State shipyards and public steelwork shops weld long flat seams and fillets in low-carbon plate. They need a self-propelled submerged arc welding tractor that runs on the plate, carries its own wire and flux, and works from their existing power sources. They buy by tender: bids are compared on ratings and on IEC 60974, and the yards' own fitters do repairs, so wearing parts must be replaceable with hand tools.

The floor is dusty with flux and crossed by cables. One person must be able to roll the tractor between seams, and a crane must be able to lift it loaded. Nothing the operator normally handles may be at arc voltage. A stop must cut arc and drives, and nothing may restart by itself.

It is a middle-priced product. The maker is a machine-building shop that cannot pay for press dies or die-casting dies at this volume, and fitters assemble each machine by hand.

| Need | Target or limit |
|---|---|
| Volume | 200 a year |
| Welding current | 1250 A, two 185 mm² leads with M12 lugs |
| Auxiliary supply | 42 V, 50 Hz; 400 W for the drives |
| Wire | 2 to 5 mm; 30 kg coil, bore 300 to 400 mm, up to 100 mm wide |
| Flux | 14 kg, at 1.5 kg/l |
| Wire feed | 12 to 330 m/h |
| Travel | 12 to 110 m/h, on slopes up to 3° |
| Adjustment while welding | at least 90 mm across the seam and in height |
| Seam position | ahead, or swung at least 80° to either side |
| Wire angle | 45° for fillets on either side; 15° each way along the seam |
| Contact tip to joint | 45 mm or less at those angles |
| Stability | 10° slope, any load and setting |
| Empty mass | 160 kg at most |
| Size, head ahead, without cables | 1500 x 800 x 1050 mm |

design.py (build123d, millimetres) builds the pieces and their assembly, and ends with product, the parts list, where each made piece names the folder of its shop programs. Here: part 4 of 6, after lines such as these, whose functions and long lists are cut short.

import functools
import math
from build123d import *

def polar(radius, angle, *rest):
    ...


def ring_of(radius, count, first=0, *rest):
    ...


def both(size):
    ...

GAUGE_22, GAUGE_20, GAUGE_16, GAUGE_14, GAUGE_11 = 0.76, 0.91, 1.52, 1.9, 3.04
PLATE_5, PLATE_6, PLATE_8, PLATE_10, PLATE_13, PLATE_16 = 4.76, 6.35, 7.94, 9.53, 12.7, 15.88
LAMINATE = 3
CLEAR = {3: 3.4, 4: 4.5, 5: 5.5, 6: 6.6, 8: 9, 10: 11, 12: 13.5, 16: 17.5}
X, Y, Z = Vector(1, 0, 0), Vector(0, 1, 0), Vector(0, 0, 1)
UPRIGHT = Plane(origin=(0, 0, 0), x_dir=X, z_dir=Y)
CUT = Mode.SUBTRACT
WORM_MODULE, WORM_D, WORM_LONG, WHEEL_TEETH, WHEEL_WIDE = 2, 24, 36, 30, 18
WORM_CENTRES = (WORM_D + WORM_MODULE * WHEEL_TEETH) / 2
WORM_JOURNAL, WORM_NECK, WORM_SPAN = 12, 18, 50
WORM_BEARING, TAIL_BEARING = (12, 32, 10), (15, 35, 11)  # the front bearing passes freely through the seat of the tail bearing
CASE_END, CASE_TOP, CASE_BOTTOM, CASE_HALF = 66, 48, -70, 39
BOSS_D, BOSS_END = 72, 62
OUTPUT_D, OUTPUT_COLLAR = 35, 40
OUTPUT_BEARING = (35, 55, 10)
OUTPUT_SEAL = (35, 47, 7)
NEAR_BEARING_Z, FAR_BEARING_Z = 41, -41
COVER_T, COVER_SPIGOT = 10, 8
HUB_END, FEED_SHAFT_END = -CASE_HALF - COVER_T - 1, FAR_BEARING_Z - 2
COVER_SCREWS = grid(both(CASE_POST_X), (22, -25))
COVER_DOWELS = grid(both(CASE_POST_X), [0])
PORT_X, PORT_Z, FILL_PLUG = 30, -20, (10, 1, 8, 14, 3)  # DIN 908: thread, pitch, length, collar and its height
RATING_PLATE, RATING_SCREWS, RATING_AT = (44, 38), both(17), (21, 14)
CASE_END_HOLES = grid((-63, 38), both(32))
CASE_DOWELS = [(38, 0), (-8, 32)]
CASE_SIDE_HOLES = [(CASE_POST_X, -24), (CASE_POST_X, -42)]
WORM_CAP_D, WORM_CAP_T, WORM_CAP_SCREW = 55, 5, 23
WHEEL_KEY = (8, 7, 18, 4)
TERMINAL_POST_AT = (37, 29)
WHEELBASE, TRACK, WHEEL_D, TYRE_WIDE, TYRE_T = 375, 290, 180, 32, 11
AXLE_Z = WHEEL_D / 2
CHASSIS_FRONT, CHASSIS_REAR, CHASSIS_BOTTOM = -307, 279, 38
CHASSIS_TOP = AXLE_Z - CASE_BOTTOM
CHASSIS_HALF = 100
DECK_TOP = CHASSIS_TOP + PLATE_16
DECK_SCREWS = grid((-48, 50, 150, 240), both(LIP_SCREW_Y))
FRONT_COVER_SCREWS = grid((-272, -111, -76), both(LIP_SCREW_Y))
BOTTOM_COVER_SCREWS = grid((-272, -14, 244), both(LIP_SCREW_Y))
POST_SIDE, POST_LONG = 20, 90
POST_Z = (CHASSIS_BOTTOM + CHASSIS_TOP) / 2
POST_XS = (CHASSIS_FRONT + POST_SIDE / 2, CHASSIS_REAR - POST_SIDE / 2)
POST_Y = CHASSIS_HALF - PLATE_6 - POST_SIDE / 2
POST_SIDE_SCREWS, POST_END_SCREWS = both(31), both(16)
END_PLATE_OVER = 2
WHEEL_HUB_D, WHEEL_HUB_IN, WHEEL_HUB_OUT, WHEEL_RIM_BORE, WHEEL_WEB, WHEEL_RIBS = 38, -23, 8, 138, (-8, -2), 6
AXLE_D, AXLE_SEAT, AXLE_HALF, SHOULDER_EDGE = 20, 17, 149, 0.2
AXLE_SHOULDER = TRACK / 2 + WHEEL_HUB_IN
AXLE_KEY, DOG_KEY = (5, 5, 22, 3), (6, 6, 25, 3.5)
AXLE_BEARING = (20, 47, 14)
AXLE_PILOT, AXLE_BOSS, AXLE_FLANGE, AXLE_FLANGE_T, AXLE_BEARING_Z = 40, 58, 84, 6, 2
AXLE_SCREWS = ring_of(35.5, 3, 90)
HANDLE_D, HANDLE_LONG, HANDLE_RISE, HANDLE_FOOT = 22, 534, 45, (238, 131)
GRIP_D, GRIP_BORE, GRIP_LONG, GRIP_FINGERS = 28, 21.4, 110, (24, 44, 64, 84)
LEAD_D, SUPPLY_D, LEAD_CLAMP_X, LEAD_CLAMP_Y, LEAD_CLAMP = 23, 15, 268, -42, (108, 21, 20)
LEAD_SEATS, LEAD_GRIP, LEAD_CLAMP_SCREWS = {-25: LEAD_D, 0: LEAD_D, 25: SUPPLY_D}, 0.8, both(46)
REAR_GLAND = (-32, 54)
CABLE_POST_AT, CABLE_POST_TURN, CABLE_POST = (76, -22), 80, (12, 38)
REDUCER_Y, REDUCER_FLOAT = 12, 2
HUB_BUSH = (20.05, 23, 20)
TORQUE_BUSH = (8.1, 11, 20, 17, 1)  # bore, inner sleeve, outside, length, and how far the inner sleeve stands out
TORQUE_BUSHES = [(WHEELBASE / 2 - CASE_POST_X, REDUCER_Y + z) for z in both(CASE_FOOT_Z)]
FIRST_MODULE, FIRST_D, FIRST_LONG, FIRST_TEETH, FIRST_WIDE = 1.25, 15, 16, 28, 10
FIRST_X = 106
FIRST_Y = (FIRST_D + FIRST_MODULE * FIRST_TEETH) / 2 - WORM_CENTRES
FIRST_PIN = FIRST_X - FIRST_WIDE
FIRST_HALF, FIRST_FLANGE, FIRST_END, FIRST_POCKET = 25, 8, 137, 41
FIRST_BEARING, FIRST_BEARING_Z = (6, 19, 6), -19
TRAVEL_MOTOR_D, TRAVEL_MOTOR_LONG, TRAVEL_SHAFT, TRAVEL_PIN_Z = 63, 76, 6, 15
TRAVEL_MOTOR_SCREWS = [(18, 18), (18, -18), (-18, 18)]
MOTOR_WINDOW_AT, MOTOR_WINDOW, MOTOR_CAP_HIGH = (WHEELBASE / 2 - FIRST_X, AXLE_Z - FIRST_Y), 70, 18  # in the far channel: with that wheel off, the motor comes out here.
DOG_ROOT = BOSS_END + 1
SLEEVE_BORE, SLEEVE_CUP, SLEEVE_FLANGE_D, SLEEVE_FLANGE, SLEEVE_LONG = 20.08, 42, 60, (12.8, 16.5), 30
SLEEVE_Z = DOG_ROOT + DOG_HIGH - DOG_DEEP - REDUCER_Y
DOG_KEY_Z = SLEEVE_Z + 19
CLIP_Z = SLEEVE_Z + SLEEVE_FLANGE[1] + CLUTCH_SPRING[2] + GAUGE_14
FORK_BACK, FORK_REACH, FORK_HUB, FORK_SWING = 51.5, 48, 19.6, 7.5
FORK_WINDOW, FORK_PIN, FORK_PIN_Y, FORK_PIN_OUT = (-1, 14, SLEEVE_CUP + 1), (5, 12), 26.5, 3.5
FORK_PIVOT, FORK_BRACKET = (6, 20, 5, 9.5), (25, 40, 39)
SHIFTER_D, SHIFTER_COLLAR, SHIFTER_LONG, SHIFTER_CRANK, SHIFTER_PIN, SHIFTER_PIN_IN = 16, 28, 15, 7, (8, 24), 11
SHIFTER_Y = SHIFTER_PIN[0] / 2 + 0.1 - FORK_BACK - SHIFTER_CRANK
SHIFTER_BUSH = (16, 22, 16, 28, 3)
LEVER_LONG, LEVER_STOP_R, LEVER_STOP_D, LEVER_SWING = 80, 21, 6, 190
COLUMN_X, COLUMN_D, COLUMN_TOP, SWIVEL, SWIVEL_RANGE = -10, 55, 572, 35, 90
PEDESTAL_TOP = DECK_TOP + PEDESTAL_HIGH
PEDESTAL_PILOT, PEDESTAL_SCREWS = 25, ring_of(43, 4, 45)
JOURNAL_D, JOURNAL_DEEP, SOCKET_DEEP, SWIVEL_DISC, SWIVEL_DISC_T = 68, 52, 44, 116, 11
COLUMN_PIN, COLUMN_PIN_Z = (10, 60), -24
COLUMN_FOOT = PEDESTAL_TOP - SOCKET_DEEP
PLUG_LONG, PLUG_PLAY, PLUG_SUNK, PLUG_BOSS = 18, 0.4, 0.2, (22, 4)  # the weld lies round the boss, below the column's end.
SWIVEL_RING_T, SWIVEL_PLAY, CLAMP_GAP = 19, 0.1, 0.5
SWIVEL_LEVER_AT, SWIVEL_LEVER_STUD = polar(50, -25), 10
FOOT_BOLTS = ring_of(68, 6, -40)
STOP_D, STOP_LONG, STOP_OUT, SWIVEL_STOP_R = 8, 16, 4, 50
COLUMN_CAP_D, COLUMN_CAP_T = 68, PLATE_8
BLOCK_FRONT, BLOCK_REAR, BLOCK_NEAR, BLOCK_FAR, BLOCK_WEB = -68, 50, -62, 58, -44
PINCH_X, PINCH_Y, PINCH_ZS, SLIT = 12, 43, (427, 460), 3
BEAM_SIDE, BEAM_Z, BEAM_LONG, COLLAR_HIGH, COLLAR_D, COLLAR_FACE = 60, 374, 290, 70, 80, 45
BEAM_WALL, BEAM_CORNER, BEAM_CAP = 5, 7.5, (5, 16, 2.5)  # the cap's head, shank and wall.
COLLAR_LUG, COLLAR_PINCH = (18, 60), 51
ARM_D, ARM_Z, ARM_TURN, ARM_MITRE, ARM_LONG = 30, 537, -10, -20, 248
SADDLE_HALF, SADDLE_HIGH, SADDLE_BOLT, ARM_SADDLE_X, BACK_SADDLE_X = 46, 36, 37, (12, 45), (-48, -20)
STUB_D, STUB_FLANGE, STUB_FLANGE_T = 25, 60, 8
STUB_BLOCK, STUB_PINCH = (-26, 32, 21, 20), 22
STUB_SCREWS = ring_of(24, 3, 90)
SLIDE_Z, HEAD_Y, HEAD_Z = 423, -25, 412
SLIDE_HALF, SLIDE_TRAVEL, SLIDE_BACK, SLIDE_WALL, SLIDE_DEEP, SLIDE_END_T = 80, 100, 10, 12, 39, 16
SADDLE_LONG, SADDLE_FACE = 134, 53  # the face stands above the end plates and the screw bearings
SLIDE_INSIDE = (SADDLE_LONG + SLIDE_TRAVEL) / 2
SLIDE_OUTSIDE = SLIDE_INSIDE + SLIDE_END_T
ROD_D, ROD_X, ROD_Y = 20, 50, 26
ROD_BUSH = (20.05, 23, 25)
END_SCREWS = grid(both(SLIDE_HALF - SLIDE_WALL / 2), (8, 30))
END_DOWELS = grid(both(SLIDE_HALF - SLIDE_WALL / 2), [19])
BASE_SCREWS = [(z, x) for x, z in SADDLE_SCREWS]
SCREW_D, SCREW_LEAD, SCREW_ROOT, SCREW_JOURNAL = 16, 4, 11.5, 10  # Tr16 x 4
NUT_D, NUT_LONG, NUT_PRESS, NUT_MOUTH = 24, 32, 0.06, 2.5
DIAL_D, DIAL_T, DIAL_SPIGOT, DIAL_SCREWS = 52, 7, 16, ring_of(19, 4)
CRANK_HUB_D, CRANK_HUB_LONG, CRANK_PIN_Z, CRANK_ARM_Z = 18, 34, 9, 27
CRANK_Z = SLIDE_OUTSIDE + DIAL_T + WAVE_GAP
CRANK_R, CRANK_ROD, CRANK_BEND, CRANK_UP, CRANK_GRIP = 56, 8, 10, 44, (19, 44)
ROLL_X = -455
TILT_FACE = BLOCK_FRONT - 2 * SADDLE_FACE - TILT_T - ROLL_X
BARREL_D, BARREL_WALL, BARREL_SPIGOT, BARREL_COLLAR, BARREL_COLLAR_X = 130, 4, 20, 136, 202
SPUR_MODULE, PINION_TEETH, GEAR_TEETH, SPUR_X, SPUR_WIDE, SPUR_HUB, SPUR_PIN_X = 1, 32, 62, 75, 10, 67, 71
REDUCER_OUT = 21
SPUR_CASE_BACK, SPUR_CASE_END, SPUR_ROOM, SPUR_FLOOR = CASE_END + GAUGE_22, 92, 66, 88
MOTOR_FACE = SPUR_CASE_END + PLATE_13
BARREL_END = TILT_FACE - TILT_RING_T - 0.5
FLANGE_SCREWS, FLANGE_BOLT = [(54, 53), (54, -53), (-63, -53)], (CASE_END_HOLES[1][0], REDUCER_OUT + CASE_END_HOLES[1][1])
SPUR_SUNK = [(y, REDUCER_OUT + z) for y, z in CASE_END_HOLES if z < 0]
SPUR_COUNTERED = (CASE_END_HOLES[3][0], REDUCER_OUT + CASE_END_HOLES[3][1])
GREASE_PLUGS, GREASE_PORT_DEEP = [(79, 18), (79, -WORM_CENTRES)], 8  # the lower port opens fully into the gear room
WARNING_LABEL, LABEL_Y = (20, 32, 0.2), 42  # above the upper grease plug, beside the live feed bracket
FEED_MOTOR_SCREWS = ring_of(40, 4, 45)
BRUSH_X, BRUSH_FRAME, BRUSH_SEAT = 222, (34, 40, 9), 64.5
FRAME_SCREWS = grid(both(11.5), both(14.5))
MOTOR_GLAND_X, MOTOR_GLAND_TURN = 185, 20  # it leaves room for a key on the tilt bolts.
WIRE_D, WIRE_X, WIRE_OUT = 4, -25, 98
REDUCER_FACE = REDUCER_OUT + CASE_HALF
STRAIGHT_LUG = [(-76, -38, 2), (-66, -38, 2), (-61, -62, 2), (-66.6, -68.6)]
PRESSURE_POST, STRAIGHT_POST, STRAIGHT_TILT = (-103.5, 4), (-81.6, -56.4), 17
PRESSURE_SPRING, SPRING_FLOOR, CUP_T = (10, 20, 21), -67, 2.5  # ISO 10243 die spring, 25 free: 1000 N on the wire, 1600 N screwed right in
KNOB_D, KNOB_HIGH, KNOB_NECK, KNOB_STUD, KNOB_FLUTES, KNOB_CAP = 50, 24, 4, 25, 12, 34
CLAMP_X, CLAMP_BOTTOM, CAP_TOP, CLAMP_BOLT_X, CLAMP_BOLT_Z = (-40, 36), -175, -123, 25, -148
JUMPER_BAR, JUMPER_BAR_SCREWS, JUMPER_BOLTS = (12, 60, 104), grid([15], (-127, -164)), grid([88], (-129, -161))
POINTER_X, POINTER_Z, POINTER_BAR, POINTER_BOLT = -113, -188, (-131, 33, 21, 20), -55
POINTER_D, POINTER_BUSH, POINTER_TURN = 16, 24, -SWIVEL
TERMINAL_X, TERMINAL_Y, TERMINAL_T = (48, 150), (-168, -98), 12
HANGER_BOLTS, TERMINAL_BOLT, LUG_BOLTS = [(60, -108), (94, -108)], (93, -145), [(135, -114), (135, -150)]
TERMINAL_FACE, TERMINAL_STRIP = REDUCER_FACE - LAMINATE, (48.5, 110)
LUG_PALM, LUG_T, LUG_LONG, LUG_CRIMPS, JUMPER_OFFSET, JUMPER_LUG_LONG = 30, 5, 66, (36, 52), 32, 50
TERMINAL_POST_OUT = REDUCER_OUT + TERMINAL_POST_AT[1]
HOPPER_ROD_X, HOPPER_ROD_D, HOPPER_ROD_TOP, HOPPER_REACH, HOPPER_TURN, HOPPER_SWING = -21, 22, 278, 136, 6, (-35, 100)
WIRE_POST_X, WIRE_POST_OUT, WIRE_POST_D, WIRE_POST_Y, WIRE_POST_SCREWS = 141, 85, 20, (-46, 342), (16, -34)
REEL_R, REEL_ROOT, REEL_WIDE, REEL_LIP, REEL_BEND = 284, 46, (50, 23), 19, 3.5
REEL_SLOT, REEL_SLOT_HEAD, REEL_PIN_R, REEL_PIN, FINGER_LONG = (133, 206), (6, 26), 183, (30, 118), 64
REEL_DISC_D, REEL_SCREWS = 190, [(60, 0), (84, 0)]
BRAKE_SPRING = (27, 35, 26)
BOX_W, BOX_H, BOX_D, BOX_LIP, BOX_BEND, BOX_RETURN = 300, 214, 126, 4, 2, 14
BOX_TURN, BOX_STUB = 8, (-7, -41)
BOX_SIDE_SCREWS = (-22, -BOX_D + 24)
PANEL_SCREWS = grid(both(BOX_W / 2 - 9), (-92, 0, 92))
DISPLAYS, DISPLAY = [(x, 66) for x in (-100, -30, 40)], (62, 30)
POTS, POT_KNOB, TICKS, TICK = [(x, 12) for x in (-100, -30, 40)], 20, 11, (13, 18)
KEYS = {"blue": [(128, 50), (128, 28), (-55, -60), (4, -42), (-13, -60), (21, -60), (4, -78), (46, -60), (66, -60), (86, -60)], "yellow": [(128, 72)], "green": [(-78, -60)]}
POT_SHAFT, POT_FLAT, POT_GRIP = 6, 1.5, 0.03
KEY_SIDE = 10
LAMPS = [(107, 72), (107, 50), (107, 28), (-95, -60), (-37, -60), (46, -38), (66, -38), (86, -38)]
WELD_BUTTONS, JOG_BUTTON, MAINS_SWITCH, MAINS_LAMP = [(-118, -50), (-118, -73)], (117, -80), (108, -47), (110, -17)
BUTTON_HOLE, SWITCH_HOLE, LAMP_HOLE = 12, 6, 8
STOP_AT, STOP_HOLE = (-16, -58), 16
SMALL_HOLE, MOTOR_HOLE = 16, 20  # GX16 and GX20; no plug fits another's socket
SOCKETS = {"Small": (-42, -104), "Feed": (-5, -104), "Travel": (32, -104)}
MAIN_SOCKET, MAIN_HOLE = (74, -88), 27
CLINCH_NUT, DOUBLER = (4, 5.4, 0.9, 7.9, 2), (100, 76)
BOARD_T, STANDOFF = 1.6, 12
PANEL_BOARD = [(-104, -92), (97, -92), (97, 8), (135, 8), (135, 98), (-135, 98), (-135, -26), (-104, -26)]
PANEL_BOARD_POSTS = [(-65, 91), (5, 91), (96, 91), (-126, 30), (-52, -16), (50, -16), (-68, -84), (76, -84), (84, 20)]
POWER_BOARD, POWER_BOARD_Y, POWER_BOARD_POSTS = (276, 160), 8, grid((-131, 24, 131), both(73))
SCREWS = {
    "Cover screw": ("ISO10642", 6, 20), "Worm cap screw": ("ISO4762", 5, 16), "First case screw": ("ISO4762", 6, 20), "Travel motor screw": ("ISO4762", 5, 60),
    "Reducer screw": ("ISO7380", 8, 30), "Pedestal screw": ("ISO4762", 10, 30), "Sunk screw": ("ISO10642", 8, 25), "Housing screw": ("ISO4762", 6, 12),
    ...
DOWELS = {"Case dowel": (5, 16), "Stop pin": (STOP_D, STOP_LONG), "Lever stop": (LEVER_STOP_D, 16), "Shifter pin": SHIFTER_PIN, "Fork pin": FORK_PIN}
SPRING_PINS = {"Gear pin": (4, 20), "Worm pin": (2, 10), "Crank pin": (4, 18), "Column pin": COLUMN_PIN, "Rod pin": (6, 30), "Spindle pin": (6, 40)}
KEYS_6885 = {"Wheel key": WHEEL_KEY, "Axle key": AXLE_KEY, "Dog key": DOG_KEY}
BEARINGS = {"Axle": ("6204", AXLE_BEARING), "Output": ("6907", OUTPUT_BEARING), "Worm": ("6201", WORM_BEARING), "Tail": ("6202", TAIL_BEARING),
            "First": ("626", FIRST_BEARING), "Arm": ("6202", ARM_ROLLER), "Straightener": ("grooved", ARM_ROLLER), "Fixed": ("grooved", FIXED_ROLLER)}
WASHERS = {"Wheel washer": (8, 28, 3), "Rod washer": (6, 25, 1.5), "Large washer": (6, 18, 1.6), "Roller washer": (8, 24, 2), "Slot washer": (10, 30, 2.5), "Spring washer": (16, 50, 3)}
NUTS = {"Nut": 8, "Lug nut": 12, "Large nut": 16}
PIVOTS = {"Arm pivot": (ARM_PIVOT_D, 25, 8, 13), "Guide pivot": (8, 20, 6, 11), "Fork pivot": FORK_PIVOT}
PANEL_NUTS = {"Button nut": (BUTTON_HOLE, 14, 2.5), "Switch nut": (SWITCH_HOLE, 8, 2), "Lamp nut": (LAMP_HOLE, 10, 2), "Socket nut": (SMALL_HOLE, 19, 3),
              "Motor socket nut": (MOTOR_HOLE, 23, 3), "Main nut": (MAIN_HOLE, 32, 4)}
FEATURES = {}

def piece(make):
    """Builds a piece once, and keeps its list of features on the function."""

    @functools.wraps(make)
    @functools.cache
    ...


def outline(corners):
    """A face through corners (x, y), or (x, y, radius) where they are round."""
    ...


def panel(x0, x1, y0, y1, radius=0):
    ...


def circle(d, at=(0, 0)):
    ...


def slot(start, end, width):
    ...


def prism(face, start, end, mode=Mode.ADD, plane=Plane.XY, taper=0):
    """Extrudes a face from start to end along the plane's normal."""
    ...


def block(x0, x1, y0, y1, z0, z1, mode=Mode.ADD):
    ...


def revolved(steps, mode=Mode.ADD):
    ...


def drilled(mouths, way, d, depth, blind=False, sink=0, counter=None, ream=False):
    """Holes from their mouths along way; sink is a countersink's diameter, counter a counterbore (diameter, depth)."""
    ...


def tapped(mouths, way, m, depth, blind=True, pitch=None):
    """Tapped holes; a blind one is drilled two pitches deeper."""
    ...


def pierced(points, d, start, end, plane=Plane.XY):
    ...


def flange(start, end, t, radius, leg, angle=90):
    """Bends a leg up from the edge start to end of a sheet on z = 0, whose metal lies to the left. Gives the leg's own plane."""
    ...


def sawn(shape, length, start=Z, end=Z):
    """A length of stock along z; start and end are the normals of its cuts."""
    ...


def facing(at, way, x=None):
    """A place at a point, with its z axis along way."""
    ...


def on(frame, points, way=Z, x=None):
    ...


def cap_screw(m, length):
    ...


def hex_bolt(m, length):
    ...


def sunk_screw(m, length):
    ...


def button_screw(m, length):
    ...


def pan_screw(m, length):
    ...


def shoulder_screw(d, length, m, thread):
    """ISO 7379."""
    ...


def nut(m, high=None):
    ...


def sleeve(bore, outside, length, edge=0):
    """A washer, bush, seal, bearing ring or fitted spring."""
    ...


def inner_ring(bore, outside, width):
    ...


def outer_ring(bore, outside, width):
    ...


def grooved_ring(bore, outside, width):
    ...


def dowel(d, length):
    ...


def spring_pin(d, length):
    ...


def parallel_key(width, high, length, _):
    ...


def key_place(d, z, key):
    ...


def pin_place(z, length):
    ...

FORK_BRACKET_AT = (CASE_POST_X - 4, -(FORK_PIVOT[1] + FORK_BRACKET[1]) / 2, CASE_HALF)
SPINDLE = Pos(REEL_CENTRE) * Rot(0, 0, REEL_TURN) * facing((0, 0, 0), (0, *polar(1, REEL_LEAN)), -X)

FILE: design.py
@piece
def make_reel_arm():
    root, tip = REEL_WIDE
    corners = [(REEL_ROOT, -root), (REEL_R, -tip), (REEL_R, tip), (REEL_ROOT, root)]
    with BuildPart() as part:
        prism(outline(corners), 0, GAUGE_11)
        prism(slot((REEL_SLOT[0], 0), (REEL_SLOT[1], 0), CLEAR[10]), 0, GAUGE_11, CUT)
        prism(panel(REEL_SLOT[1], REEL_SLOT[1] + REEL_SLOT_HEAD[0], *both(REEL_SLOT_HEAD[1] / 2), 1), 0, GAUGE_11, CUT)
        pierced(REEL_SCREWS, CLEAR[8], 0, GAUGE_11)
        for edge in (corners[:2], corners[2:]):
            flange(*edge, GAUGE_11, REEL_BEND, REEL_LIP - REEL_BEND - GAUGE_11)
    return part.part


@piece
def make_reel_pin():
    d, length = REEL_PIN
    with BuildPart() as part:
        sawn({"type": "round", "d": d}, length)
        for z, way in ((0, Z), (length, -Z)):
            tapped([(0, 0, z)], way, 10, 22)
    return part.part


@piece
def make_reel_finger():
    with BuildPart() as part:
        prism(outline([(-17, -19, 14), (FINGER_LONG, -5, 4), (FINGER_LONG, 5, 4), (-17, 19, 14)]), 0, PLATE_10)
        pierced([(0, 0)], CLEAR[10], 0, PLATE_10)
    return part.part


@piece
def make_brake_spring():
    return sleeve(*BRAKE_SPRING)


# ---------------------------------------------------------------- Control box


@piece
def make_box_wrap():
    """z = 0 outside its back."""
    knee, half = BOX_BEND + GAUGE_14, BOX_W / 2
    edge = BOX_H / 2 - knee
    with BuildPart() as part:
        block(-half, half, -edge, edge, 0, GAUGE_14)
        flange((-half, -edge), (half, -edge), GAUGE_14, BOX_BEND, BOX_D + BOX_LIP - knee)
        flange((half, edge), (-half, edge), GAUGE_14, BOX_BEND, BOX_D + BOX_LIP - knee)
        pierced([(x, y + POWER_BOARD_Y) for x, y in POWER_BOARD_POSTS], CLEAR[3], 0, GAUGE_14)
        walls = [([(x, z) for x in both(half - 9) for z in BOX_SIDE_SCREWS], CLEAR[4], -BOX_H, BOX_H), ([STOP_AT], STOP_HOLE + 0.3, 0, BOX_H),
                 ([SOCKETS["Small"]], SMALL_HOLE + 0.3, -BOX_H, 0), ([SOCKETS["Feed"], SOCKETS["Travel"]], MOTOR_HOLE + 0.3, -BOX_H, 0),
                 ([MAIN_SOCKET], MAIN_HOLE + 0.3, -BOX_H, 0), ([(BOX_STUB[0] + x, BOX_STUB[1] - y) for x, y in STUB_SCREWS], CLEAR[5], -BOX_H, 0)]
        for points, d, start, end in walls:
            pierced([(x, -z - BOX_D) for x, z in points], d, start, end, UPRIGHT)
    return part.part


def side_nuts():
    """Where the clinch nuts sit in a side's three returns: mouths outside, and the way in."""
    top = BOX_H / 2 - GAUGE_14 - 0.1
    return [*[([(-z, side * top, 9) for z in BOX_SIDE_SCREWS], -Y * side) for side in (-1, 1)], ([(0, y, 9) for x, y in PANEL_SCREWS if x > 0], X)]


@piece
def make_box_side():
    """x from the panel's back to the rear, y up, z inward."""
    knee, gap = BOX_BEND + GAUGE_14, 0.1
    x0, x1, y1 = knee, BOX_D - GAUGE_14 - 2.5, BOX_H / 2 - GAUGE_14 - gap - knee
    with BuildPart() as part:
        block(x0, x1, -y1, y1, 0, GAUGE_14)
        for start, end in (((x0, y1 - 3), (x0, 3 - y1)), ((x0 + 3, -y1), (x1, -y1)), ((x1, y1), (x0 + 3, y1))):
            flange(start, end, GAUGE_14, BOX_BEND, BOX_RETURN - knee)
        for mouths, way in side_nuts():
            drilled(mouths, way, CLINCH_NUT[1], GAUGE_14)
    return part.part


@piece
def make_box_doubler():
    with BuildPart() as part:
        prism(panel(*both(DOUBLER[0] / 2), *both(DOUBLER[1] / 2), 6), 0, GAUGE_11)
        pierced(STUB_SCREWS, CLEAR[5], 0, GAUGE_11)
    return part.part


def tick_lines():
    return [[(x + u, y + v) for u, v in (polar(r, 240 - k * 300 / (TICKS - 1)) for r in TICK)] for x, y in POTS for k in range(TICKS)]


@piece
def make_panel():
    with BuildPart() as part:
        with BuildSketch():
            RectangleRounded(BOX_W - 4, BOX_H - 2 * GAUGE_14 - 0.6, 2)
            with Locations(DISPLAYS):
                Rectangle(DISPLAY[0] + 0.6, DISPLAY[1] + 0.6, mode=CUT)
            with Locations([p for keys in KEYS.values() for p in keys]):
                Rectangle(KEY_SIDE + 0.8, KEY_SIDE + 0.8, mode=CUT)
            for points, d in ((PANEL_SCREWS, CLEAR[4]), (PANEL_BOARD_POSTS, CLEAR[3]), (POTS, 7), (LAMPS, 5.4), (WELD_BUTTONS + [JOG_BUTTON], BUTTON_HOLE + 0.2),
                              ([MAINS_SWITCH], SWITCH_HOLE + 0.2), ([MAINS_LAMP], LAMP_HOLE + 0.2)):
                with Locations(points):
                    Circle(d / 2, mode=CUT)
        extrude(amount=GAUGE_14)
        FEATURES["blank"] = part.part
        ticks = [Pos(*a, GAUGE_14 - 0.3) * Rot(0, 0, math.degrees(math.atan2(b[1] - a[1], b[0] - a[0]))) * panel(0, TICK[1] - TICK[0], -0.1, 0.1) for a, b in tick_lines()]
        extrude(ticks, 0.3, dir=Z, mode=CUT)
    return part.part


@piece
def make_panel_board():
    with BuildPart() as part:
        prism(outline([(*p, 2) for p in PANEL_BOARD]), 0, BOARD_T)
        pierced(PANEL_BOARD_POSTS, 3.2, 0, BOARD_T)
        pierced([(x, y + lug) for x, y in POTS for lug in both(4.4)], 1.8, 0, BOARD_T)
    return part.part


@piece
def make_power_board():
    with BuildPart() as part:
        prism(panel(*both(POWER_BOARD[0] / 2), *both(POWER_BOARD[1] / 2), 2), 0, BOARD_T)
        pierced(POWER_BOARD_POSTS, 3.2, 0, BOARD_T)
    return part.part


@piece
def make_standoff():
    with BuildPart() as part:
        prism(Face(Wire.make_polygon(ring_of(5.5 / math.sqrt(3), 6))), 0, STANDOFF)
        pierced([(0, 0)], 3, 0, STANDOFF)
    return part.part


@piece
def make_display():
    """Three seven-segment digits behind a red face; z = 0 on the board."""
    (w, h), top = DISPLAY, STANDOFF + GAUGE_14 + 0.4
    with BuildPart() as part:
        block(-w / 2, w / 2, -h / 2, h / 2, 0, top)
        bars = [panel(x - 4, x + 4, y - 0.9, y + 0.9) for x in (-19, 0, 19) for y in (-10, 0, 10)]
        bars += [panel(x + u - 0.9, x + u + 0.9, y - 4, y + 4) for x in (-19, 0, 19) for u in both(5.2) for y in both(5)]
        extrude([Pos(0, 0, top - 0.3) * bar for bar in bars], 0.3, dir=Z, mode=CUT)
    return part.part


@piece
def make_key():
    with BuildPart() as part:
        block(-6, 6, -6, 6, 0, 4)
        prism(panel(*both(KEY_SIDE / 2), *both(KEY_SIDE / 2), 1), 4, STANDOFF + GAUGE_14 + 3)
    return part.part


@piece
def make_lamp():
    top = STANDOFF + GAUGE_14 + 1
    with BuildPart() as part:
        revolved([(0, 0), (5.8, 0), (5.8, 9), (5, 9), (5, top), (3.6, top + 1.8), (0, top + 2.5)])
    return part.part


@piece
def make_potentiometer():
    with BuildPart() as part:
        block(-5, 5, -5.5, 5.5, 0, 7)
        prism(circle(POT_SHAFT), 7, STANDOFF + 13)
        block(-3, 3, POT_FLAT, POT_SHAFT, STANDOFF + 4, STANDOFF + 13, CUT)
    return part.part


@piece
def make_pot_knob():
    with BuildPart() as part:
        revolved([(POT_SHAFT - POT_GRIP, 0), (POT_KNOB, 0), (POT_KNOB, 3), (POT_KNOB - 3, 14, 1.5), (0, 14), (0, 10), (POT_SHAFT - POT_GRIP, 10)])
        block(-3, 3, POT_FLAT, POT_SHAFT / 2 + 1, 2, 10)
        block(-0.5, 0.5, 2, POT_KNOB / 2, 13.5, 14, CUT)
    return part.part


@functools.cache
def panel_part(thread, behind, *front):
    """A part in a round hole of the box's sheet: its thread, its length behind, and the steps of its front."""
    with BuildPart() as part:
        revolved([(0, -behind), (thread, -behind), (thread, 0), *front])
    return part.part


@functools.cache
def panel_nut(m, flats, high):
    with BuildPart() as part:
        prism(Face(Wire.make_polygon(ring_of(flats / math.sqrt(3), 6))), 0, high)
        pierced([(0, 0)], m, 0, high)
    return part.part

@functools.cache
def plug(thread, d, length, cable):
    """A round plug with its fluted coupling ring and its cable clamp with two screws, screwed on its socket's nose."""
    ear, clamp = 0.6 * d, 0.8 * length
    with BuildPart() as part:
        revolved([(thread, 0), (d, 0, 1), (d, 0.3 * length, 1), (d - 4, 0.3 * length), (d - 4, 0.7 * length), (d - 1, 0.7 * length), (d - 1, 0.9 * length), (cable + 2, length), (0, length), (0, 8), (thread, 8)])
        pierced(ring_of(d / 2 + 0.3, 20), 0.06 * d, 0, 0.3 * length)
        block(-ear, ear, -0.1 * d, 0.1 * d, clamp - 0.08 * length, clamp + 0.08 * length)
        for x in both(ear - 0.07 * d):
            prism(circle(0.12 * d, (x, clamp)), -0.16 * d, 0.16 * d, plane=Plane.XZ)
        pierced([(0, 0)], cable + 0.3, 0.6 * length, length)
    return part.part


# ---------------------------------------------------------------- Bought pieces by name


def standard(name):
    if name in SCREWS:
        norm, m, length = SCREWS[name]
        return {"ISO4762": cap_screw, "ISO4017": hex_bolt, "ISO10642": sunk_screw, "ISO7380": button_screw, "ISO7045": pan_screw}[norm](m, length)
    if name in WASHERS:
        m, d, t = WASHERS[name]
        return sleeve({6: 6.4, 8: 8.4, 10: 10.5, 16: 17}[m], d, t)
    if name in NUTS:
        return nut(NUTS[name])
    if name.endswith(("inner ring", "outer ring")):
        number, sizes = BEARINGS[name.split()[0]]
        return (inner_ring if "inner" in name else grooved_ring if number == "grooved" else outer_ring)(*sizes)
    return next(make(*sizes[name]) for sizes, make in ((DOWELS, dowel), (SPRING_PINS, spring_pin), (KEYS_6885, parallel_key), (PIVOTS, shoulder_screw), (PANEL_NUTS, panel_nut)) if name in sizes)


def push_button():
    return panel_part(BUTTON_HOLE, 11, (17, 0), (17, 3, 1), (12, 3), (12, 6, 2), (0, 6))


def toggle_switch():
    return panel_part(SWITCH_HOLE, 11, (12, 0), (12, 2), (6, 2), (6, 6), (2.4, 6), (3.4, 17, 0.8), (0, 17))


def pilot_lamp():
    return panel_part(LAMP_HOLE, 11, (11, 0), (11, 2), (7, 2), (7, 5, 2), (0, 5))


def stop_button():
    return panel_part(STOP_HOLE, 32, (42, 0), (42, 5, 1), (24, 5), (24, 16), (32, 16), (32, 26, 3), (0, 28))


def gx_socket(hole):
    return panel_part(hole, 9, (hole + 3, 0), (hole + 3, 2), (hole, 2), (hole, 9), (0, 9))


def main_socket():
    return panel_part(MAIN_HOLE, 14, (38, 0), (38, 4), (MAIN_HOLE, 4), (MAIN_HOLE, 11), (0, 11))


# ---------------------------------------------------------------- Frames

WORLD = Location()
COLUMN = Pos(COLUMN_X, 0, 0)
SWUNG = COLUMN * Rot(0, 0, SWIVEL)
FRONT_AXLE, REAR_AXLE = [Pos(x, 0, AXLE_Z) * Rot(90, 0, 0) for x in both(WHEELBASE / 2)]
TRAVEL = REAR_AXLE * Pos(0, 0, -REDUCER_Y) * Rot(0, 0, 180)
WORM = facing((0, -WORM_CENTRES, 0), X, Y)
TOP_PORT, BOTTOM_PORT = facing((PORT_X, CASE_TOP, PORT_Z), Y, X), facing((PORT_X, CASE_BOTTOM, PORT_Z), -Y, X)
FIRST = TRAVEL * facing((FIRST_X, FIRST_Y, 0), -Z, Y)
SHIFTER = facing((CHASSIS_REAR + PLATE_8 + SHIFTER_BUSH[4], SHIFTER_Y, AXLE_Z), X, Y)
ROCKER = REAR_AXLE * Pos(-FORK_REACH, 0, FORK_BACK)
CROSS = SWUNG * facing((BLOCK_FRONT, HEAD_Y, SLIDE_Z), -Y, Z)
LIFT = SWUNG * facing((BLOCK_FRONT - SADDLE_FACE, HEAD_Y, SLIDE_Z), Z, Y)
HEAD = SWUNG * Pos(ROLL_X, HEAD_Y, HEAD_Z) * Rot(90, 0, 0)
TILT = HEAD * facing((TILT_FACE, 0, 0), -X, -Z)
MOTOR_GLAND = TILT * facing(polar(BARREL_D / 2, MOTOR_GLAND_TURN, TILT_FACE - MOTOR_GLAND_X), polar(1, MOTOR_GLAND_TURN), Z)
FEED = HEAD * Pos(0, 0, REDUCER_OUT)
ALONG = HEAD * facing((0, 0, 0), X, Y)
MESH = -math.degrees(math.atan2(REDUCER_OUT, WORM_CENTRES))
ROTOR = ALONG * Rot(0, 0, 180 + 180 / PINION_TEETH + MESH * (1 + GEAR_TEETH / PINION_TEETH))
TORCH = HEAD * facing((WIRE_X, 0, WIRE_OUT), Y, X)
STANDING = HEAD * UPRIGHT.location
HOPPER = STANDING * Pos(HOPPER_ROD_X, 0, 0) * Rot(0, 0, HOPPER_TURN) * Pos(0, HOPPER_REACH, 0)
REEL = SWUNG * SPINDLE
ARM = COLUMN * Pos(0, 0, ARM_Z) * Rot(0, 0, ARM_TURN)
ARM_TUBE = ARM * Pos(ARM_SADDLE_X[1], 0, 0) * Rot(0, 0, ARM_MITRE)
STUB = ARM_TUBE * Pos(ARM_LONG - STUB_BLOCK[0], 0, 0)
STUB_TOP = Pos(STUB.position) * Pos(0, 0, STUB_BLOCK[3]) * Rot(0, 0, BOX_TURN)
BOX = STUB_TOP * Rot(90, 0, 0) * Pos(-BOX_STUB[0], STUB_FLANGE_T + BOX_H / 2, -BOX_STUB[1])
LUGS = [HEAD * Pos(*p, TERMINAL_FACE - TERMINAL_T - LUG_T) for p in LUG_BOLTS]
JUMPER_LUGS = [HEAD * facing((*TERMINAL_BOLT, TERMINAL_FACE - TERMINAL_T - k * LUG_T), -Z, way) for k, way in enumerate((Y, -Y))]
TORCH_LUGS = on(TORCH, [(CLAMP_X[0], *p) for p in JUMPER_BOLTS], X, Y)
TERMINAL_POST = STANDING * Pos(TERMINAL_POST_AT[0], -TERMINAL_POST_OUT, 0)
POINTER = TORCH * Pos(0, 0, POINTER_Z) * Rot(0, 0, POINTER_TURN)
PRESSURE_KNOB = HEAD * facing((SPRING_FLOOR - PRESSURE_SPRING[2] - CUP_T - KNOB_STUD, PRESSURE_POST[1], WIRE_OUT), -X)
STRAIGHT_WAY = Vector(polar(1, STRAIGHT_TILT))
STRAIGHT_REACH = (Vector(STRAIGHT_LUG[0][:2]) - Vector(STRAIGHT_POST)).dot(STRAIGHT_WAY) - 0.05
STRAIGHT_KNOB = HEAD * facing(Vector(*STRAIGHT_POST, WIRE_OUT) + STRAIGHT_WAY * (STRAIGHT_REACH - KNOB_STUD), -STRAIGHT_WAY)


def spot(frame, *point):
    return [round(v, 3) for v in (frame * Pos(*point)).position] if point else spot(frame, 0, 0, 0)


def way_of(frame, way=Z):
    return [round(v, 5) for v in (frame * Pos(way)).position - frame.position]


# ---------------------------------------------------------------- Building the tractor

PLACES, BODIES, JOINS = {}, {"carriage": []}, []


class Bench:
    """A unit that is built up step by step. Its copies go to `body` unless another is named."""

    def __init__(self, name, body):
        self.name, self.body, self.steps = name, body, []

    def place(self, name, places, body=None):
        first = len(PLACES.setdefault(name, []))
        PLACES[name] += places
        copies = [f"{name}-{first + k + 1}" for k in range(len(places))]
        BODIES.setdefault(body or self.body, []).extend(copies)
        return copies

    def step(self, copies, way, travel, **how):
        last = self.steps[-1] if self.steps else {}
        if not self.steps:
            self.steps.append({"put": copies})
        elif not how and last.get("from") == way and last["put"][0].rsplit("-", 1)[0] == copies[0].rsplit("-", 1)[0] and last["travel"] == travel:
            last["put"] += copies
        else:
            self.steps.append({"put": copies, "from": way, "travel": travel, **how})

    def fit(self, name, places, travel=0, way=Z, body=None, join=None, **how):
        """Brings each copy in from `way` of its own frame, and gives the last one's name."""
        places = places if isinstance(places, list) else [places]
        for copy, frame in zip(self.place(name, places, body), places):
            self.step([copy], way_of(frame, way), travel, **how)
            if join:
                JOINS.extend([copy, other, join[0]] for other in join[1:])
        return copy

    def screw(self, name, frame, points, way=Z, body=None):
        return self.fit(name, on(frame, points, way), SCREWS[name][2] + 2, body=body)

    def pin(self, name, frame, z, *through):
        length = SPRING_PINS[name][1]
        self.fit(name, frame * pin_place(z, length), length + 8, join=("press", *through))

    def bearing(self, kind, frame, travel, way=Z, outer=None, inner=None):
        rings = [self.place(f"{kind} {side} ring", [frame], body)[0] for side, body in (("outer", outer), ("inner", inner))]
        self.step(list(rings), way_of(frame, way), travel)
        return rings

    def take(self, unit, frame=WORLD, way=Z, travel=0, **how):
        first = not self.steps
        self.steps.append({"group": unit.name, "steps": unit.steps})
        self.steps.append({"put": ["@" + unit.name]} if first else {"put": ["@" + unit.name], "from": way_of(frame, way), "travel": travel, **how})


def pressed(rings, housing, shaft):
    JOINS.extend([ring, other, "press"] for ring, other in zip(rings, (housing, shaft)) if other)


def reducer(job, frame, case, output, shaft_name, closure, drain, bushes=()):
    unit, shaft, lid = Bench(f"{job} reducer", case), Bench(f"{job} output", output), Bench(f"{job} cover", case)
    worm_frame, worm_body, cover = frame * WORM, f"{job} worm", frame * Pos(0, 0, -CASE_HALF)
    housing = unit.fit("Worm housing", frame)
    front = unit.bearing("Worm", worm_frame * Pos(0, 0, WORM_SPAN), 130, -Z, inner=worm_body)
    near = unit.bearing("Output", frame * Pos(0, 0, NEAR_BEARING_Z), 95, -Z, inner=output)
    hub = shaft.fit(shaft_name, frame)
    for z, way in bushes:
        shaft.fit("Hub bush", frame * Pos(0, 0, z), 30, way, join=("press", hub))
    shaft.fit("Wheel key", frame * key_place(OUTPUT_D, 0, WHEEL_KEY), 10)
    shaft.fit("Worm wheel", frame, 60, -Z, join=("press", hub))
    shaft.fit("Wheel spacer", frame * Pos(0, 0, FAR_BEARING_Z + OUTPUT_BEARING[2]), 45, -Z)
    unit.take(shaft, frame, -Z, 130)
    unit.fit("Shaft seal", frame * Pos(0, 0, BOSS_END - OUTPUT_SEAL[2]), 35, join=("press", housing))
    unit.fit("Case dowel", on(cover, [(*p, 9) for p in COVER_DOWELS], -Z), 12, join=("press", housing))
    plate = lid.fit("Worm cover", cover)
    far = lid.bearing("Output", frame * Pos(0, 0, FAR_BEARING_Z), 15, inner=output)
    unit.take(lid, frame, -Z, 20)
    unit.screw("Cover screw", cover, [(*p, -COVER_T) for p in COVER_SCREWS], -Z)
    unit.fit(closure, cover * Pos(0, 0, -COVER_T), 12, -Z, join=("press", plate))
    unit.fit("Fill plug", frame * drain, 10)
    worm = unit.fit(f"{job} worm".capitalize(), worm_frame, 185, -Z, worm_body, lead=round(math.pi * WORM_MODULE, 4), at=spot(worm_frame))
    back = unit.bearing("Tail", worm_frame * Pos(0, 0, -WORM_SPAN - TAIL_BEARING[2]), 20, -Z, inner=worm_body)
    cap = frame * facing((-CASE_END, -WORM_CENTRES, 0), -X, Z)
    unit.fit("Worm cap", cap, 10)
    unit.screw("Worm cap screw", cap, [(x, 0, WORM_CAP_T) for x in both(WORM_CAP_SCREW)])
    unit.fit("Case dowel", on(frame, [(CASE_END - 9, *p) for p in CASE_DOWELS], X), 12, join=("press", housing))
    for rings, seat, journal in ((front, housing, worm), (back, housing, worm), (near, housing, hub), (far, plate, hub)):
        pressed(rings, seat, journal)
    return unit, housing, worm


def travel_drive():
    unit, _, worm = reducer("travel", TRAVEL, "carriage", "travel hub", "Travel hub", "Shaft seal", TOP_PORT, ((HUB_END + 1, -Z), (DOG_ROOT - HUB_BUSH[2], Z)))
    wheel = unit.fit("First wheel", TRAVEL * WORM * Pos(0, 0, FIRST_X), 25, body="travel worm")
    unit.body = "travel worm"
    unit.pin("Gear pin", TRAVEL * WORM, FIRST_PIN, wheel, worm)
    unit.body = "carriage"
    stage = Bench("first case", "carriage")
    case = stage.fit("First case", TRAVEL)
    rings = stage.bearing("First", FIRST * Pos(0, 0, FIRST_BEARING_Z), 50, inner="travel rotor")
    unit.take(stage, TRAVEL, X, 50)
    unit.screw("First case screw", TRAVEL, [(CASE_END + FIRST_FLANGE, *p) for p in CASE_END_HOLES], X)
    motor = Bench("travel motor", "travel rotor")
    motor.step(motor.place("Travel motor", [FIRST * Pos(0, 0, FIRST_HALF)], "carriage") + motor.place("Travel rotor", [FIRST * Pos(0, 0, FIRST_HALF)]), None, 0)
    first = motor.fit("First worm", FIRST, 15, -Z)
    motor.pin("Worm pin", FIRST, TRAVEL_PIN_Z, first, "Travel rotor-1")
    unit.take(motor, FIRST, Z, 60, lead=round(math.pi * FIRST_MODULE, 4), at=spot(FIRST))
    unit.screw("Travel motor screw", FIRST, [(*p, -FIRST_HALF) for p in TRAVEL_MOTOR_SCREWS], -Z)
    pressed(rings, case, first)
    unit.fit("Sealing cap", TRAVEL * Pos(FIRST_X, FIRST_Y, FIRST_HALF), 10, join=("press", case))
    unit.fit("Fork bracket", TRAVEL * Pos(FORK_BRACKET_AT), 10)
    unit.screw("Flange bolt", TRAVEL, [(*p, CASE_HALF + FORK_BRACKET[2]) for p in CASE_SIDE_HOLES])
    rocker = Bench("fork", "fork")
    fork = rocker.fit("Clutch fork", ROCKER)
    rocker.fit("Fork pin", on(ROCKER, [(FORK_REACH, y, PLATE_10 + FORK_PIN_OUT - FORK_PIN[1]) for y in both(FORK_PIN_Y)]), 12, join=("press", fork))
    unit.take(rocker, ROCKER, Z, 20)
    unit.fit("Fork pivot", on(ROCKER, [(0, -FORK_PIVOT[1] / 2, PLATE_10 / 2)], -Y), 32)
    return unit


def clutch_axle():
    unit = Bench("rear axle", "rear axle")
    unit.fit("Rear axle", REAR_AXLE)
    unit.fit("Dog key", REAR_AXLE * key_place(AXLE_D, DOG_KEY_Z, DOG_KEY), 8)
    unit.fit("Dog sleeve", REAR_AXLE * Pos(0, 0, SLEEVE_Z), 100, body="dog sleeve")
    unit.fit("Clutch spring", REAR_AXLE * Pos(0, 0, SLEEVE_Z + SLEEVE_FLANGE[1]), 90)
    unit.fit("Spring seat", REAR_AXLE * Pos(0, 0, CLIP_Z - GAUGE_14), 65)
    unit.fit("Circlip", REAR_AXLE * Pos(0, 0, CLIP_Z), 65)
    return unit


def rear_wall(frame):
    unit, lever = Bench("rear wall", "carriage"), Bench("shifter", "shifter")
    plate = unit.fit("Rear plate", frame)
    unit.fit("Shifter bush", SHIFTER * Pos(0, 0, -SHIFTER_BUSH[4]), 16, join=("press", plate))
    unit.fit("Lever stop", frame * Pos(SHIFTER_Y, AXLE_Z - LEVER_STOP_R, 0.5), 10, join=("press", plate))
    unit.fit("Gland", frame * Pos(*REAR_GLAND, PLATE_8), 10)
    shaft = lever.fit("Shifter", SHIFTER)
    lever.fit("Shifter pin", SHIFTER * Pos(SHIFTER_CRANK, 0, SHIFTER_PIN_IN - SHIFTER_PIN[1] - SHIFTER_BUSH[2] - SHIFTER_LONG), 14, -Z, join=("press", shaft))
    unit.take(lever, SHIFTER, -Z, 30)
    return unit


def handle(side):
    unit = Bench(f"handle {side + 2}", "carriage")
    plate = unit.fit("Handle plate", facing((0, side * CHASSIS_HALF + PLATE_13 * (side > 0), 0), -Y, X))
    rise = polar(1, HANDLE_RISE)
    frame = facing((HANDLE_FOOT[0], side * (CHASSIS_HALF + PLATE_13), HANDLE_FOOT[1]), (rise[0], 0, rise[1]), Y * side)
    tube = unit.fit("Handle tube", frame, 25, X, join=("weld", plate))
    unit.fit("Handle grip", frame * Pos(0, 0, HANDLE_LONG - GRIP_LONG + 4) * Rot(0, 0, 90 - 90 * side), GRIP_LONG, join=("press", tube))
    return unit


def carriage(shop):
    deck, rear = Pos(0, 0, DECK_TOP), facing((CHASSIS_REAR, 0, 0), X, Y)
    plate = shop.fit("Deck", Pos(0, 0, CHASSIS_TOP))
    shop.fit("Torque bush", [Pos(*p, CHASSIS_TOP) for p in TORQUE_BUSHES], 20, join=("press", plate))
    shop.fit("Pedestal", COLUMN * deck, 10)
    shop.screw("Pedestal screw", COLUMN, [(*p, CHASSIS_TOP) for p in PEDESTAL_SCREWS], -Z)
    shop.take(travel_drive(), WORLD, -Z, 20)
    shop.screw("Reducer screw", WORLD, [(*p, CHASSIS_TOP + TORQUE_BUSH[3]) for p in TORQUE_BUSHES])
    shop.fit("Breather", TRAVEL * BOTTOM_PORT, 28)
    shop.take(clutch_axle(), REAR_AXLE, Z, 260)
    for name, side in (("Near channel", -1), ("Far channel", 1)):
        shop.fit(name, facing((0, side * CHASSIS_HALF, 0), -Y * side, X), 90, -Z)
    shop.screw("Deck screw", deck, [(*p, 0) for p in DECK_SCREWS])
    shop.fit("Motor cap", facing((MOTOR_WINDOW_AT[0], CHASSIS_HALF, MOTOR_WINDOW_AT[1]), Y, X), 22, join=("press", "Far channel-1"))
    shop.fit("Front axle", FRONT_AXLE * Rot(0, 0, 30), 260, body="front axle")
    for body, frame, turn in (("front axle", FRONT_AXLE, 30), ("rear axle", REAR_AXLE, 0)):
        for flip in (0, 180):
            unit, seat = Bench(f"{body} bearing {flip}", "carriage"), frame * Rot(0, flip, 0) * Pos(0, 0, CHASSIS_HALF)
            housing = unit.fit("Axle housing", seat)
            pressed(unit.bearing("Axle", seat * Pos(0, 0, AXLE_BEARING_Z), 16, inner=body), housing, f"{body.capitalize()}-1")
            shop.take(unit, seat, Z, 60)
            shop.screw("Housing screw", seat, [(*p, AXLE_FLANGE_T) for p in AXLE_SCREWS])
    for x, end in zip(POST_XS, (-X, X)):
        shop.fit("Corner post", [Pos(x, y, POST_Z - POST_LONG / 2) for y in both(POST_Y)], 30, end)
    for side in (-1, 1):
        shop.screw("Post screw", WORLD, [(POST_XS[0], side * CHASSIS_HALF, POST_Z + z) for z in POST_SIDE_SCREWS], Y * side)
        shop.take(handle(side), WORLD, Y * side, 60)
        shop.screw("Handle screw", WORLD, [(POST_XS[1], side * (CHASSIS_HALF + PLATE_13), POST_Z + z) for z in POST_SIDE_SCREWS], Y * side)
    end_screws = [(y, POST_Z + z, PLATE_8) for y in both(POST_Y) for z in POST_END_SCREWS]
    front = facing((CHASSIS_FRONT, 0, 0), -X, -Y)
    shop.fit("Front plate", front, 10)
    shop.screw("Front plate bolt", front, end_screws)
    shop.fit("Front guard", Pos(CHASSIS_FRONT - PLATE_8 - LAMINATE / 2, 0, CHASSIS_BOTTOM - END_PLATE_OVER), 10, -X)
    shop.fit("Guard bolt", on(front, [(y, POST_Z, PLATE_8 + LAMINATE) for y in both(POST_Y)]), 12)
    shop.take(rear_wall(rear), rear, Z, 80)
    shop.screw("Sunk screw", rear, end_screws)
    shop.fit("Clutch lever", SHIFTER * Pos(0, 0, 0.1), 12, body="shifter")
    shop.fit("Large washer", SHIFTER * Pos(0, 0, 0.1 + PLATE_6), 5, body="shifter")
    shop.screw("Washer screw", SHIFTER, [(0, 0, 0.1 + PLATE_6 + WASHERS["Large washer"][2])], body="shifter")
    shop.fit("Front cover", Pos(0, 0, CHASSIS_TOP), 30)
    shop.screw("Front cover screw", WORLD, [(*p, CHASSIS_TOP + GAUGE_11) for p in FRONT_COVER_SCREWS])
    shop.fit("Bottom cover", Pos(0, 0, CHASSIS_BOTTOM - GAUGE_14), 10, -Z)
    shop.screw("Small cover screw", WORLD, [(*p, CHASSIS_BOTTOM - GAUGE_14) for p in BOTTOM_COVER_SCREWS], -Z)
    for body, frame in (("front axle", FRONT_AXLE * Rot(0, 0, 30)), ("rear axle", REAR_AXLE)):
        for flip in (0, 180):
            end, unit = frame * Rot(flip, 0, 0), Bench(f"{body} wheel {flip}", body)
            shop.fit("Axle spacer", end * Pos(0, 0, CHASSIS_HALF + AXLE_BEARING_Z + AXLE_BEARING[2]), 36, body=body)
            shop.fit("Axle key", end * key_place(AXLE_SEAT, (AXLE_SHOULDER + AXLE_HALF) / 2, AXLE_KEY), 8, body=body)
            wheel = unit.fit("Wheel", end * Pos(0, 0, TRACK / 2))
            unit.fit("Tyre", end * Pos(0, 0, TRACK / 2), 35, join=("glue", wheel))
            shop.take(unit, end, Z, 35)
            shop.fit("Wheel washer", end * Pos(0, 0, TRACK / 2 + WHEEL_HUB_OUT), 12, body=body)
            shop.screw("End bolt", end, [(0, 0, TRACK / 2 + WHEEL_HUB_OUT + WASHERS["Wheel washer"][2])], body=body)
    shop.fit("Cable post", deck * Pos(CABLE_POST_AT) * Rot(0, 0, CABLE_POST_TURN), 12)
    high = LEAD_CLAMP[1]
    shop.fit("Lead clamp", facing((LEAD_CLAMP_X, LEAD_CLAMP_Y, DECK_TOP), X, Y), 10, Y)
    shop.fit("Lead clamp", facing((LEAD_CLAMP_X, LEAD_CLAMP_Y, DECK_TOP + 2 * high), -X, Y), 20, -Y)
    shop.screw("Lead clamp screw", deck, [(LEAD_CLAMP_X, LEAD_CLAMP_Y + y, 2 * high) for y in LEAD_CLAMP_SCREWS])


def column(shop):
    foot, unit = COLUMN * Pos(0, 0, PEDESTAL_TOP), Bench("column", "column")
    shop.fit("Stop pin", foot * Pos(-SWIVEL_STOP_R, 0, STOP_OUT - STOP_LONG), 14, join=("press", "Pedestal-1"))
    journal = unit.fit("Swivel journal", SWUNG * Pos(0, 0, PEDESTAL_TOP))
    shaft = Bench("column tube", "column")
    post = shaft.fit("Column", SWUNG * Pos(0, 0, COLUMN_FOOT))
    shaft.fit("Column plug", SWUNG * Pos(0, 0, COLUMN_TOP - PLUG_SUNK), 22, join=("weld", post))
    unit.take(shaft, WORLD, Z, 60)
    JOINS.append([post, journal, "glue"])
    unit.pin("Column pin", SWUNG, PEDESTAL_TOP + COLUMN_PIN_Z, journal, post)
    shop.take(unit, WORLD, Z, 60)
    ring = Bench("swivel ring", "carriage")
    ring.fit("Swivel ring", foot)
    ring.fit("Swivel lever", foot * Pos(*SWIVEL_LEVER_AT, SWIVEL_DISC_T + SWIVEL_LEVER_STUD), 12)
    shop.take(ring, WORLD, Z, 340)
    shop.screw("Swivel bolt", foot, [(*p, SWIVEL_RING_T) for p in FOOT_BOLTS])
    shop.body = "column"
    unit, frame = Bench("beam", "column"), COLUMN * Pos(0, 0, BEAM_Z)
    collar = unit.fit("Beam collar", frame)
    beam = unit.fit("Beam", frame * facing((COLLAR_FACE, 0, 0), X, Y), 10, join=("weld", collar))
    unit.fit("Beam cap", frame * facing((COLLAR_FACE + BEAM_LONG - BEAM_CAP[0], 0, 0), X, Y), 20, join=("press", beam))
    shop.take(unit, WORLD, Z, 240)
    shop.screw("Collar screw", frame, [(COLLAR_LUG[0], COLLAR_PINCH, z) for z in both(18)], X)
    block_ = shop.fit("Column block", SWUNG, 210)
    shop.screw("Block screw", SWUNG, [(BLOCK_REAR, PINCH_Y, z) for z in PINCH_ZS], X)
    shop.fit("Back saddle", ARM, 20, -X)
    unit = Bench("box arm", "column")
    saddle = unit.fit("Arm saddle", ARM)
    tube = unit.fit("Box arm", ARM_TUBE * facing((0, 0, 0), X, Y), 10, join=("weld", saddle))
    unit.fit("Stub block", STUB, 10, X, join=("weld", tube))
    shop.take(unit, ARM, X, 25)
    shop.screw("Saddle screw", ARM, [(BACK_SADDLE_X[0], y, 0) for y in both(SADDLE_BOLT)], -X)
    shop.fit("Nut", on(ARM, [(ARM_SADDLE_X[1], y, 0) for y in both(SADDLE_BOLT)], X, Z), 19)
    shop.fit("Column cap", COLUMN * Pos(0, 0, COLUMN_TOP), 10)
    shop.fit("Lifting eye", COLUMN * Pos(0, 0, COLUMN_TOP + COLUMN_CAP_T), 24)
    JOINS.extend([other, post, "clamp"] for other in (collar, block_, saddle))

def slide(shop, name, frame, fixed, at, crank):
    """A slide with its saddle `at` from the middle, and its crank at an angle."""
    saddle, screw = f"{name} saddle", f"{name} screw"
    axis = frame * Pos(0, ROD_Y, 0) * Rot(0, 0, crank)
    shop.body = fixed
    base = Bench(f"{name} base", fixed)
    channel = base.fit("Slide base", frame * Pos(0, 0, -SLIDE_INSIDE))
    for side in (-1, 1):
        base.fit("Case dowel", on(frame, [(*p, side * (SLIDE_INSIDE - 9)) for p in END_DOWELS], Z * side), 12, join=("press", channel))
    shop.take(base, frame, Y, 20)
    shop.screw("Base screw", frame, [(x, SLIDE_BACK, z) for x, z in BASE_SCREWS], Y)
    drive, unit, nut_z = Bench(screw, screw), Bench(saddle, saddle), at + (NUT_LONG - SADDLE_LONG) / 2
    spindle = drive.fit("Slide screw", axis)
    nut_ = drive.fit("Slide nut", axis * Pos(0, 0, nut_z) * Rot(0, 0, 360 * (nut_z / SCREW_LEAD + 0.5)), SLIDE_OUTSIDE + nut_z + NUT_LONG, -Z, saddle, lead=SCREW_LEAD, at=spot(axis))
    block_ = unit.fit("Slide saddle", frame * Pos(0, 0, at))
    for z, way in ((-SADDLE_LONG / 2, -Z), (SADDLE_LONG / 2 - ROD_BUSH[2], Z)):
        unit.fit("Rod bush", [frame * Pos(x, ROD_Y, at + z) for x in both(ROD_X)], 28, way, join=("press", block_))
    unit.take(drive, frame, -Z, 245)
    JOINS.append([nut_, block_, "press"])
    shop.take(unit, frame, Y, 50)
    shop.fit("Slide rod", [frame * Pos(x, ROD_Y, -SLIDE_OUTSIDE) for x in both(ROD_X)], 2 * SLIDE_OUTSIDE)
    for flip in (180, 0):
        end = frame * Rot(0, flip, 0) * Pos(0, 0, SLIDE_INSIDE)
        shop.fit("Slide end", end, 45)
        shop.screw("Slide end screw", end, [(*p, SLIDE_END_T) for p in END_SCREWS])
        shop.fit("Rod washer", [end * Pos(x, ROD_Y, SLIDE_END_T) for x in both(ROD_X)], 10)
        shop.screw("Washer screw", end, [(x, ROD_Y, SLIDE_END_T + WASHERS["Rod washer"][2]) for x in both(ROD_X)])
        shop.fit("Screw bearing", end * Pos(0, ROD_Y, SLIDE_END_T), 45)
        shop.screw("Dial screw", end, [(x, ROD_Y + y, SLIDE_END_T + DIAL_T) for x, y in DIAL_SCREWS])
    shop.fit("Wave washer", axis * Pos(0, 0, SLIDE_OUTSIDE + DIAL_T), 25, body=screw)
    unit, hub_frame = Bench(f"{name} crank", screw), axis * Pos(0, 0, CRANK_Z)
    hub = unit.fit("Crank hub", hub_frame)
    arm = unit.fit("Crank arm", hub_frame * Pos(0, 0, CRANK_ARM_Z), 20, X, join=("weld", hub))
    grip_frame = hub_frame * Pos(CRANK_R, 0, CRANK_ARM_Z + CRANK_BEND + 2)
    grip = unit.fit("Crank grip", grip_frame, 35, join=("glue", arm))
    unit.fit("Grip cap", grip_frame * Pos(0, 0, CRANK_GRIP[1] - 4), 6, join=("press", grip))
    shop.take(unit, frame, Z, 25)
    shop.body = screw
    shop.pin("Crank pin", hub_frame, CRANK_PIN_Z, hub, spindle)


def feed_unit():
    unit, _, worm = reducer("feed", FEED, "head", "feed shaft", "Feed shaft", "End cap", BOTTOM_PORT)
    plate = FEED * facing((-CASE_END, *RATING_AT), -X, Z)
    unit.fit("Rating plate", plate, 5)
    unit.screw("Frame screw", plate, [(x, 0, GAUGE_22) for x in RATING_SCREWS])
    unit.fit("Spur lid", ALONG * Pos(0, 0, CASE_END), 25)
    unit.body = "feed worm"
    unit.pin("Gear pin", FEED * WORM, SPUR_PIN_X, unit.fit("Feed gear", FEED * WORM, 22), worm)
    unit.body = "head"
    unit.fit("Spur case", ALONG * Pos(0, 0, SPUR_CASE_BACK), 25)
    unit.screw("Sunk case screw", ALONG, [(*p, SPUR_CASE_END) for p in SPUR_SUNK])
    unit.screw("Spur case screw", ALONG, [(*SPUR_COUNTERED, SPUR_CASE_END - 7)])
    unit.screw("Grease plug", HEAD, [(*p, REDUCER_FACE) for p in GREASE_PLUGS])
    unit.fit("Warning label", HEAD * Pos(GREASE_PLUGS[0][0], LABEL_Y, REDUCER_FACE), 5, join=("glue", "Spur case-1"))
    barrel, motor = Bench("motor housing", "head"), Bench("feed motor", "feed rotor")
    shell = TILT * Pos(0, 0, TILT_FACE - BARREL_END)
    flange_ = barrel.fit("Motor flange", ALONG * Pos(0, 0, SPUR_CASE_END))
    tube = barrel.fit("Motor barrel", shell, 10, -Z, join=("weld", flange_))
    barrel.fit("Post pad", ALONG * Pos(0, 0, WIRE_POST_X), 25, Y, join=("weld", tube))
    motor.step(motor.place("Feed motor", [ALONG * Pos(0, 0, MOTOR_FACE)], "head") + motor.place("Feed rotor", [ROTOR * Pos(0, 0, MOTOR_FACE)]), None, 0)
    motor.pin("Gear pin", ROTOR, SPUR_PIN_X, motor.fit("Feed pinion", ROTOR, 22, -Z), "Feed rotor-1")
    barrel.take(motor, ALONG, Z, 205)
    barrel.screw("Cover screw", ALONG, [(*p, SPUR_CASE_END) for p in FEED_MOTOR_SCREWS], -Z)
    barrel.fit("Brush frame", HEAD * Pos(BRUSH_X, 0, BRUSH_SEAT), 10)
    barrel.screw("Frame screw", HEAD, [(BRUSH_X + x, y, BRUSH_SEAT + GAUGE_11) for x, y in FRAME_SCREWS])
    barrel.fit("Brush plug", HEAD * Pos(BRUSH_X, 0, BRUSH_SEAT + GAUGE_11), 10)
    unit.take(barrel, ALONG, Z, 30)
    unit.screw("Flange screw", ALONG, [(*p, MOTOR_FACE) for p in FLANGE_SCREWS])
    unit.screw("Flange bolt", ALONG, [(*FLANGE_BOLT, MOTOR_FACE)])
    return unit
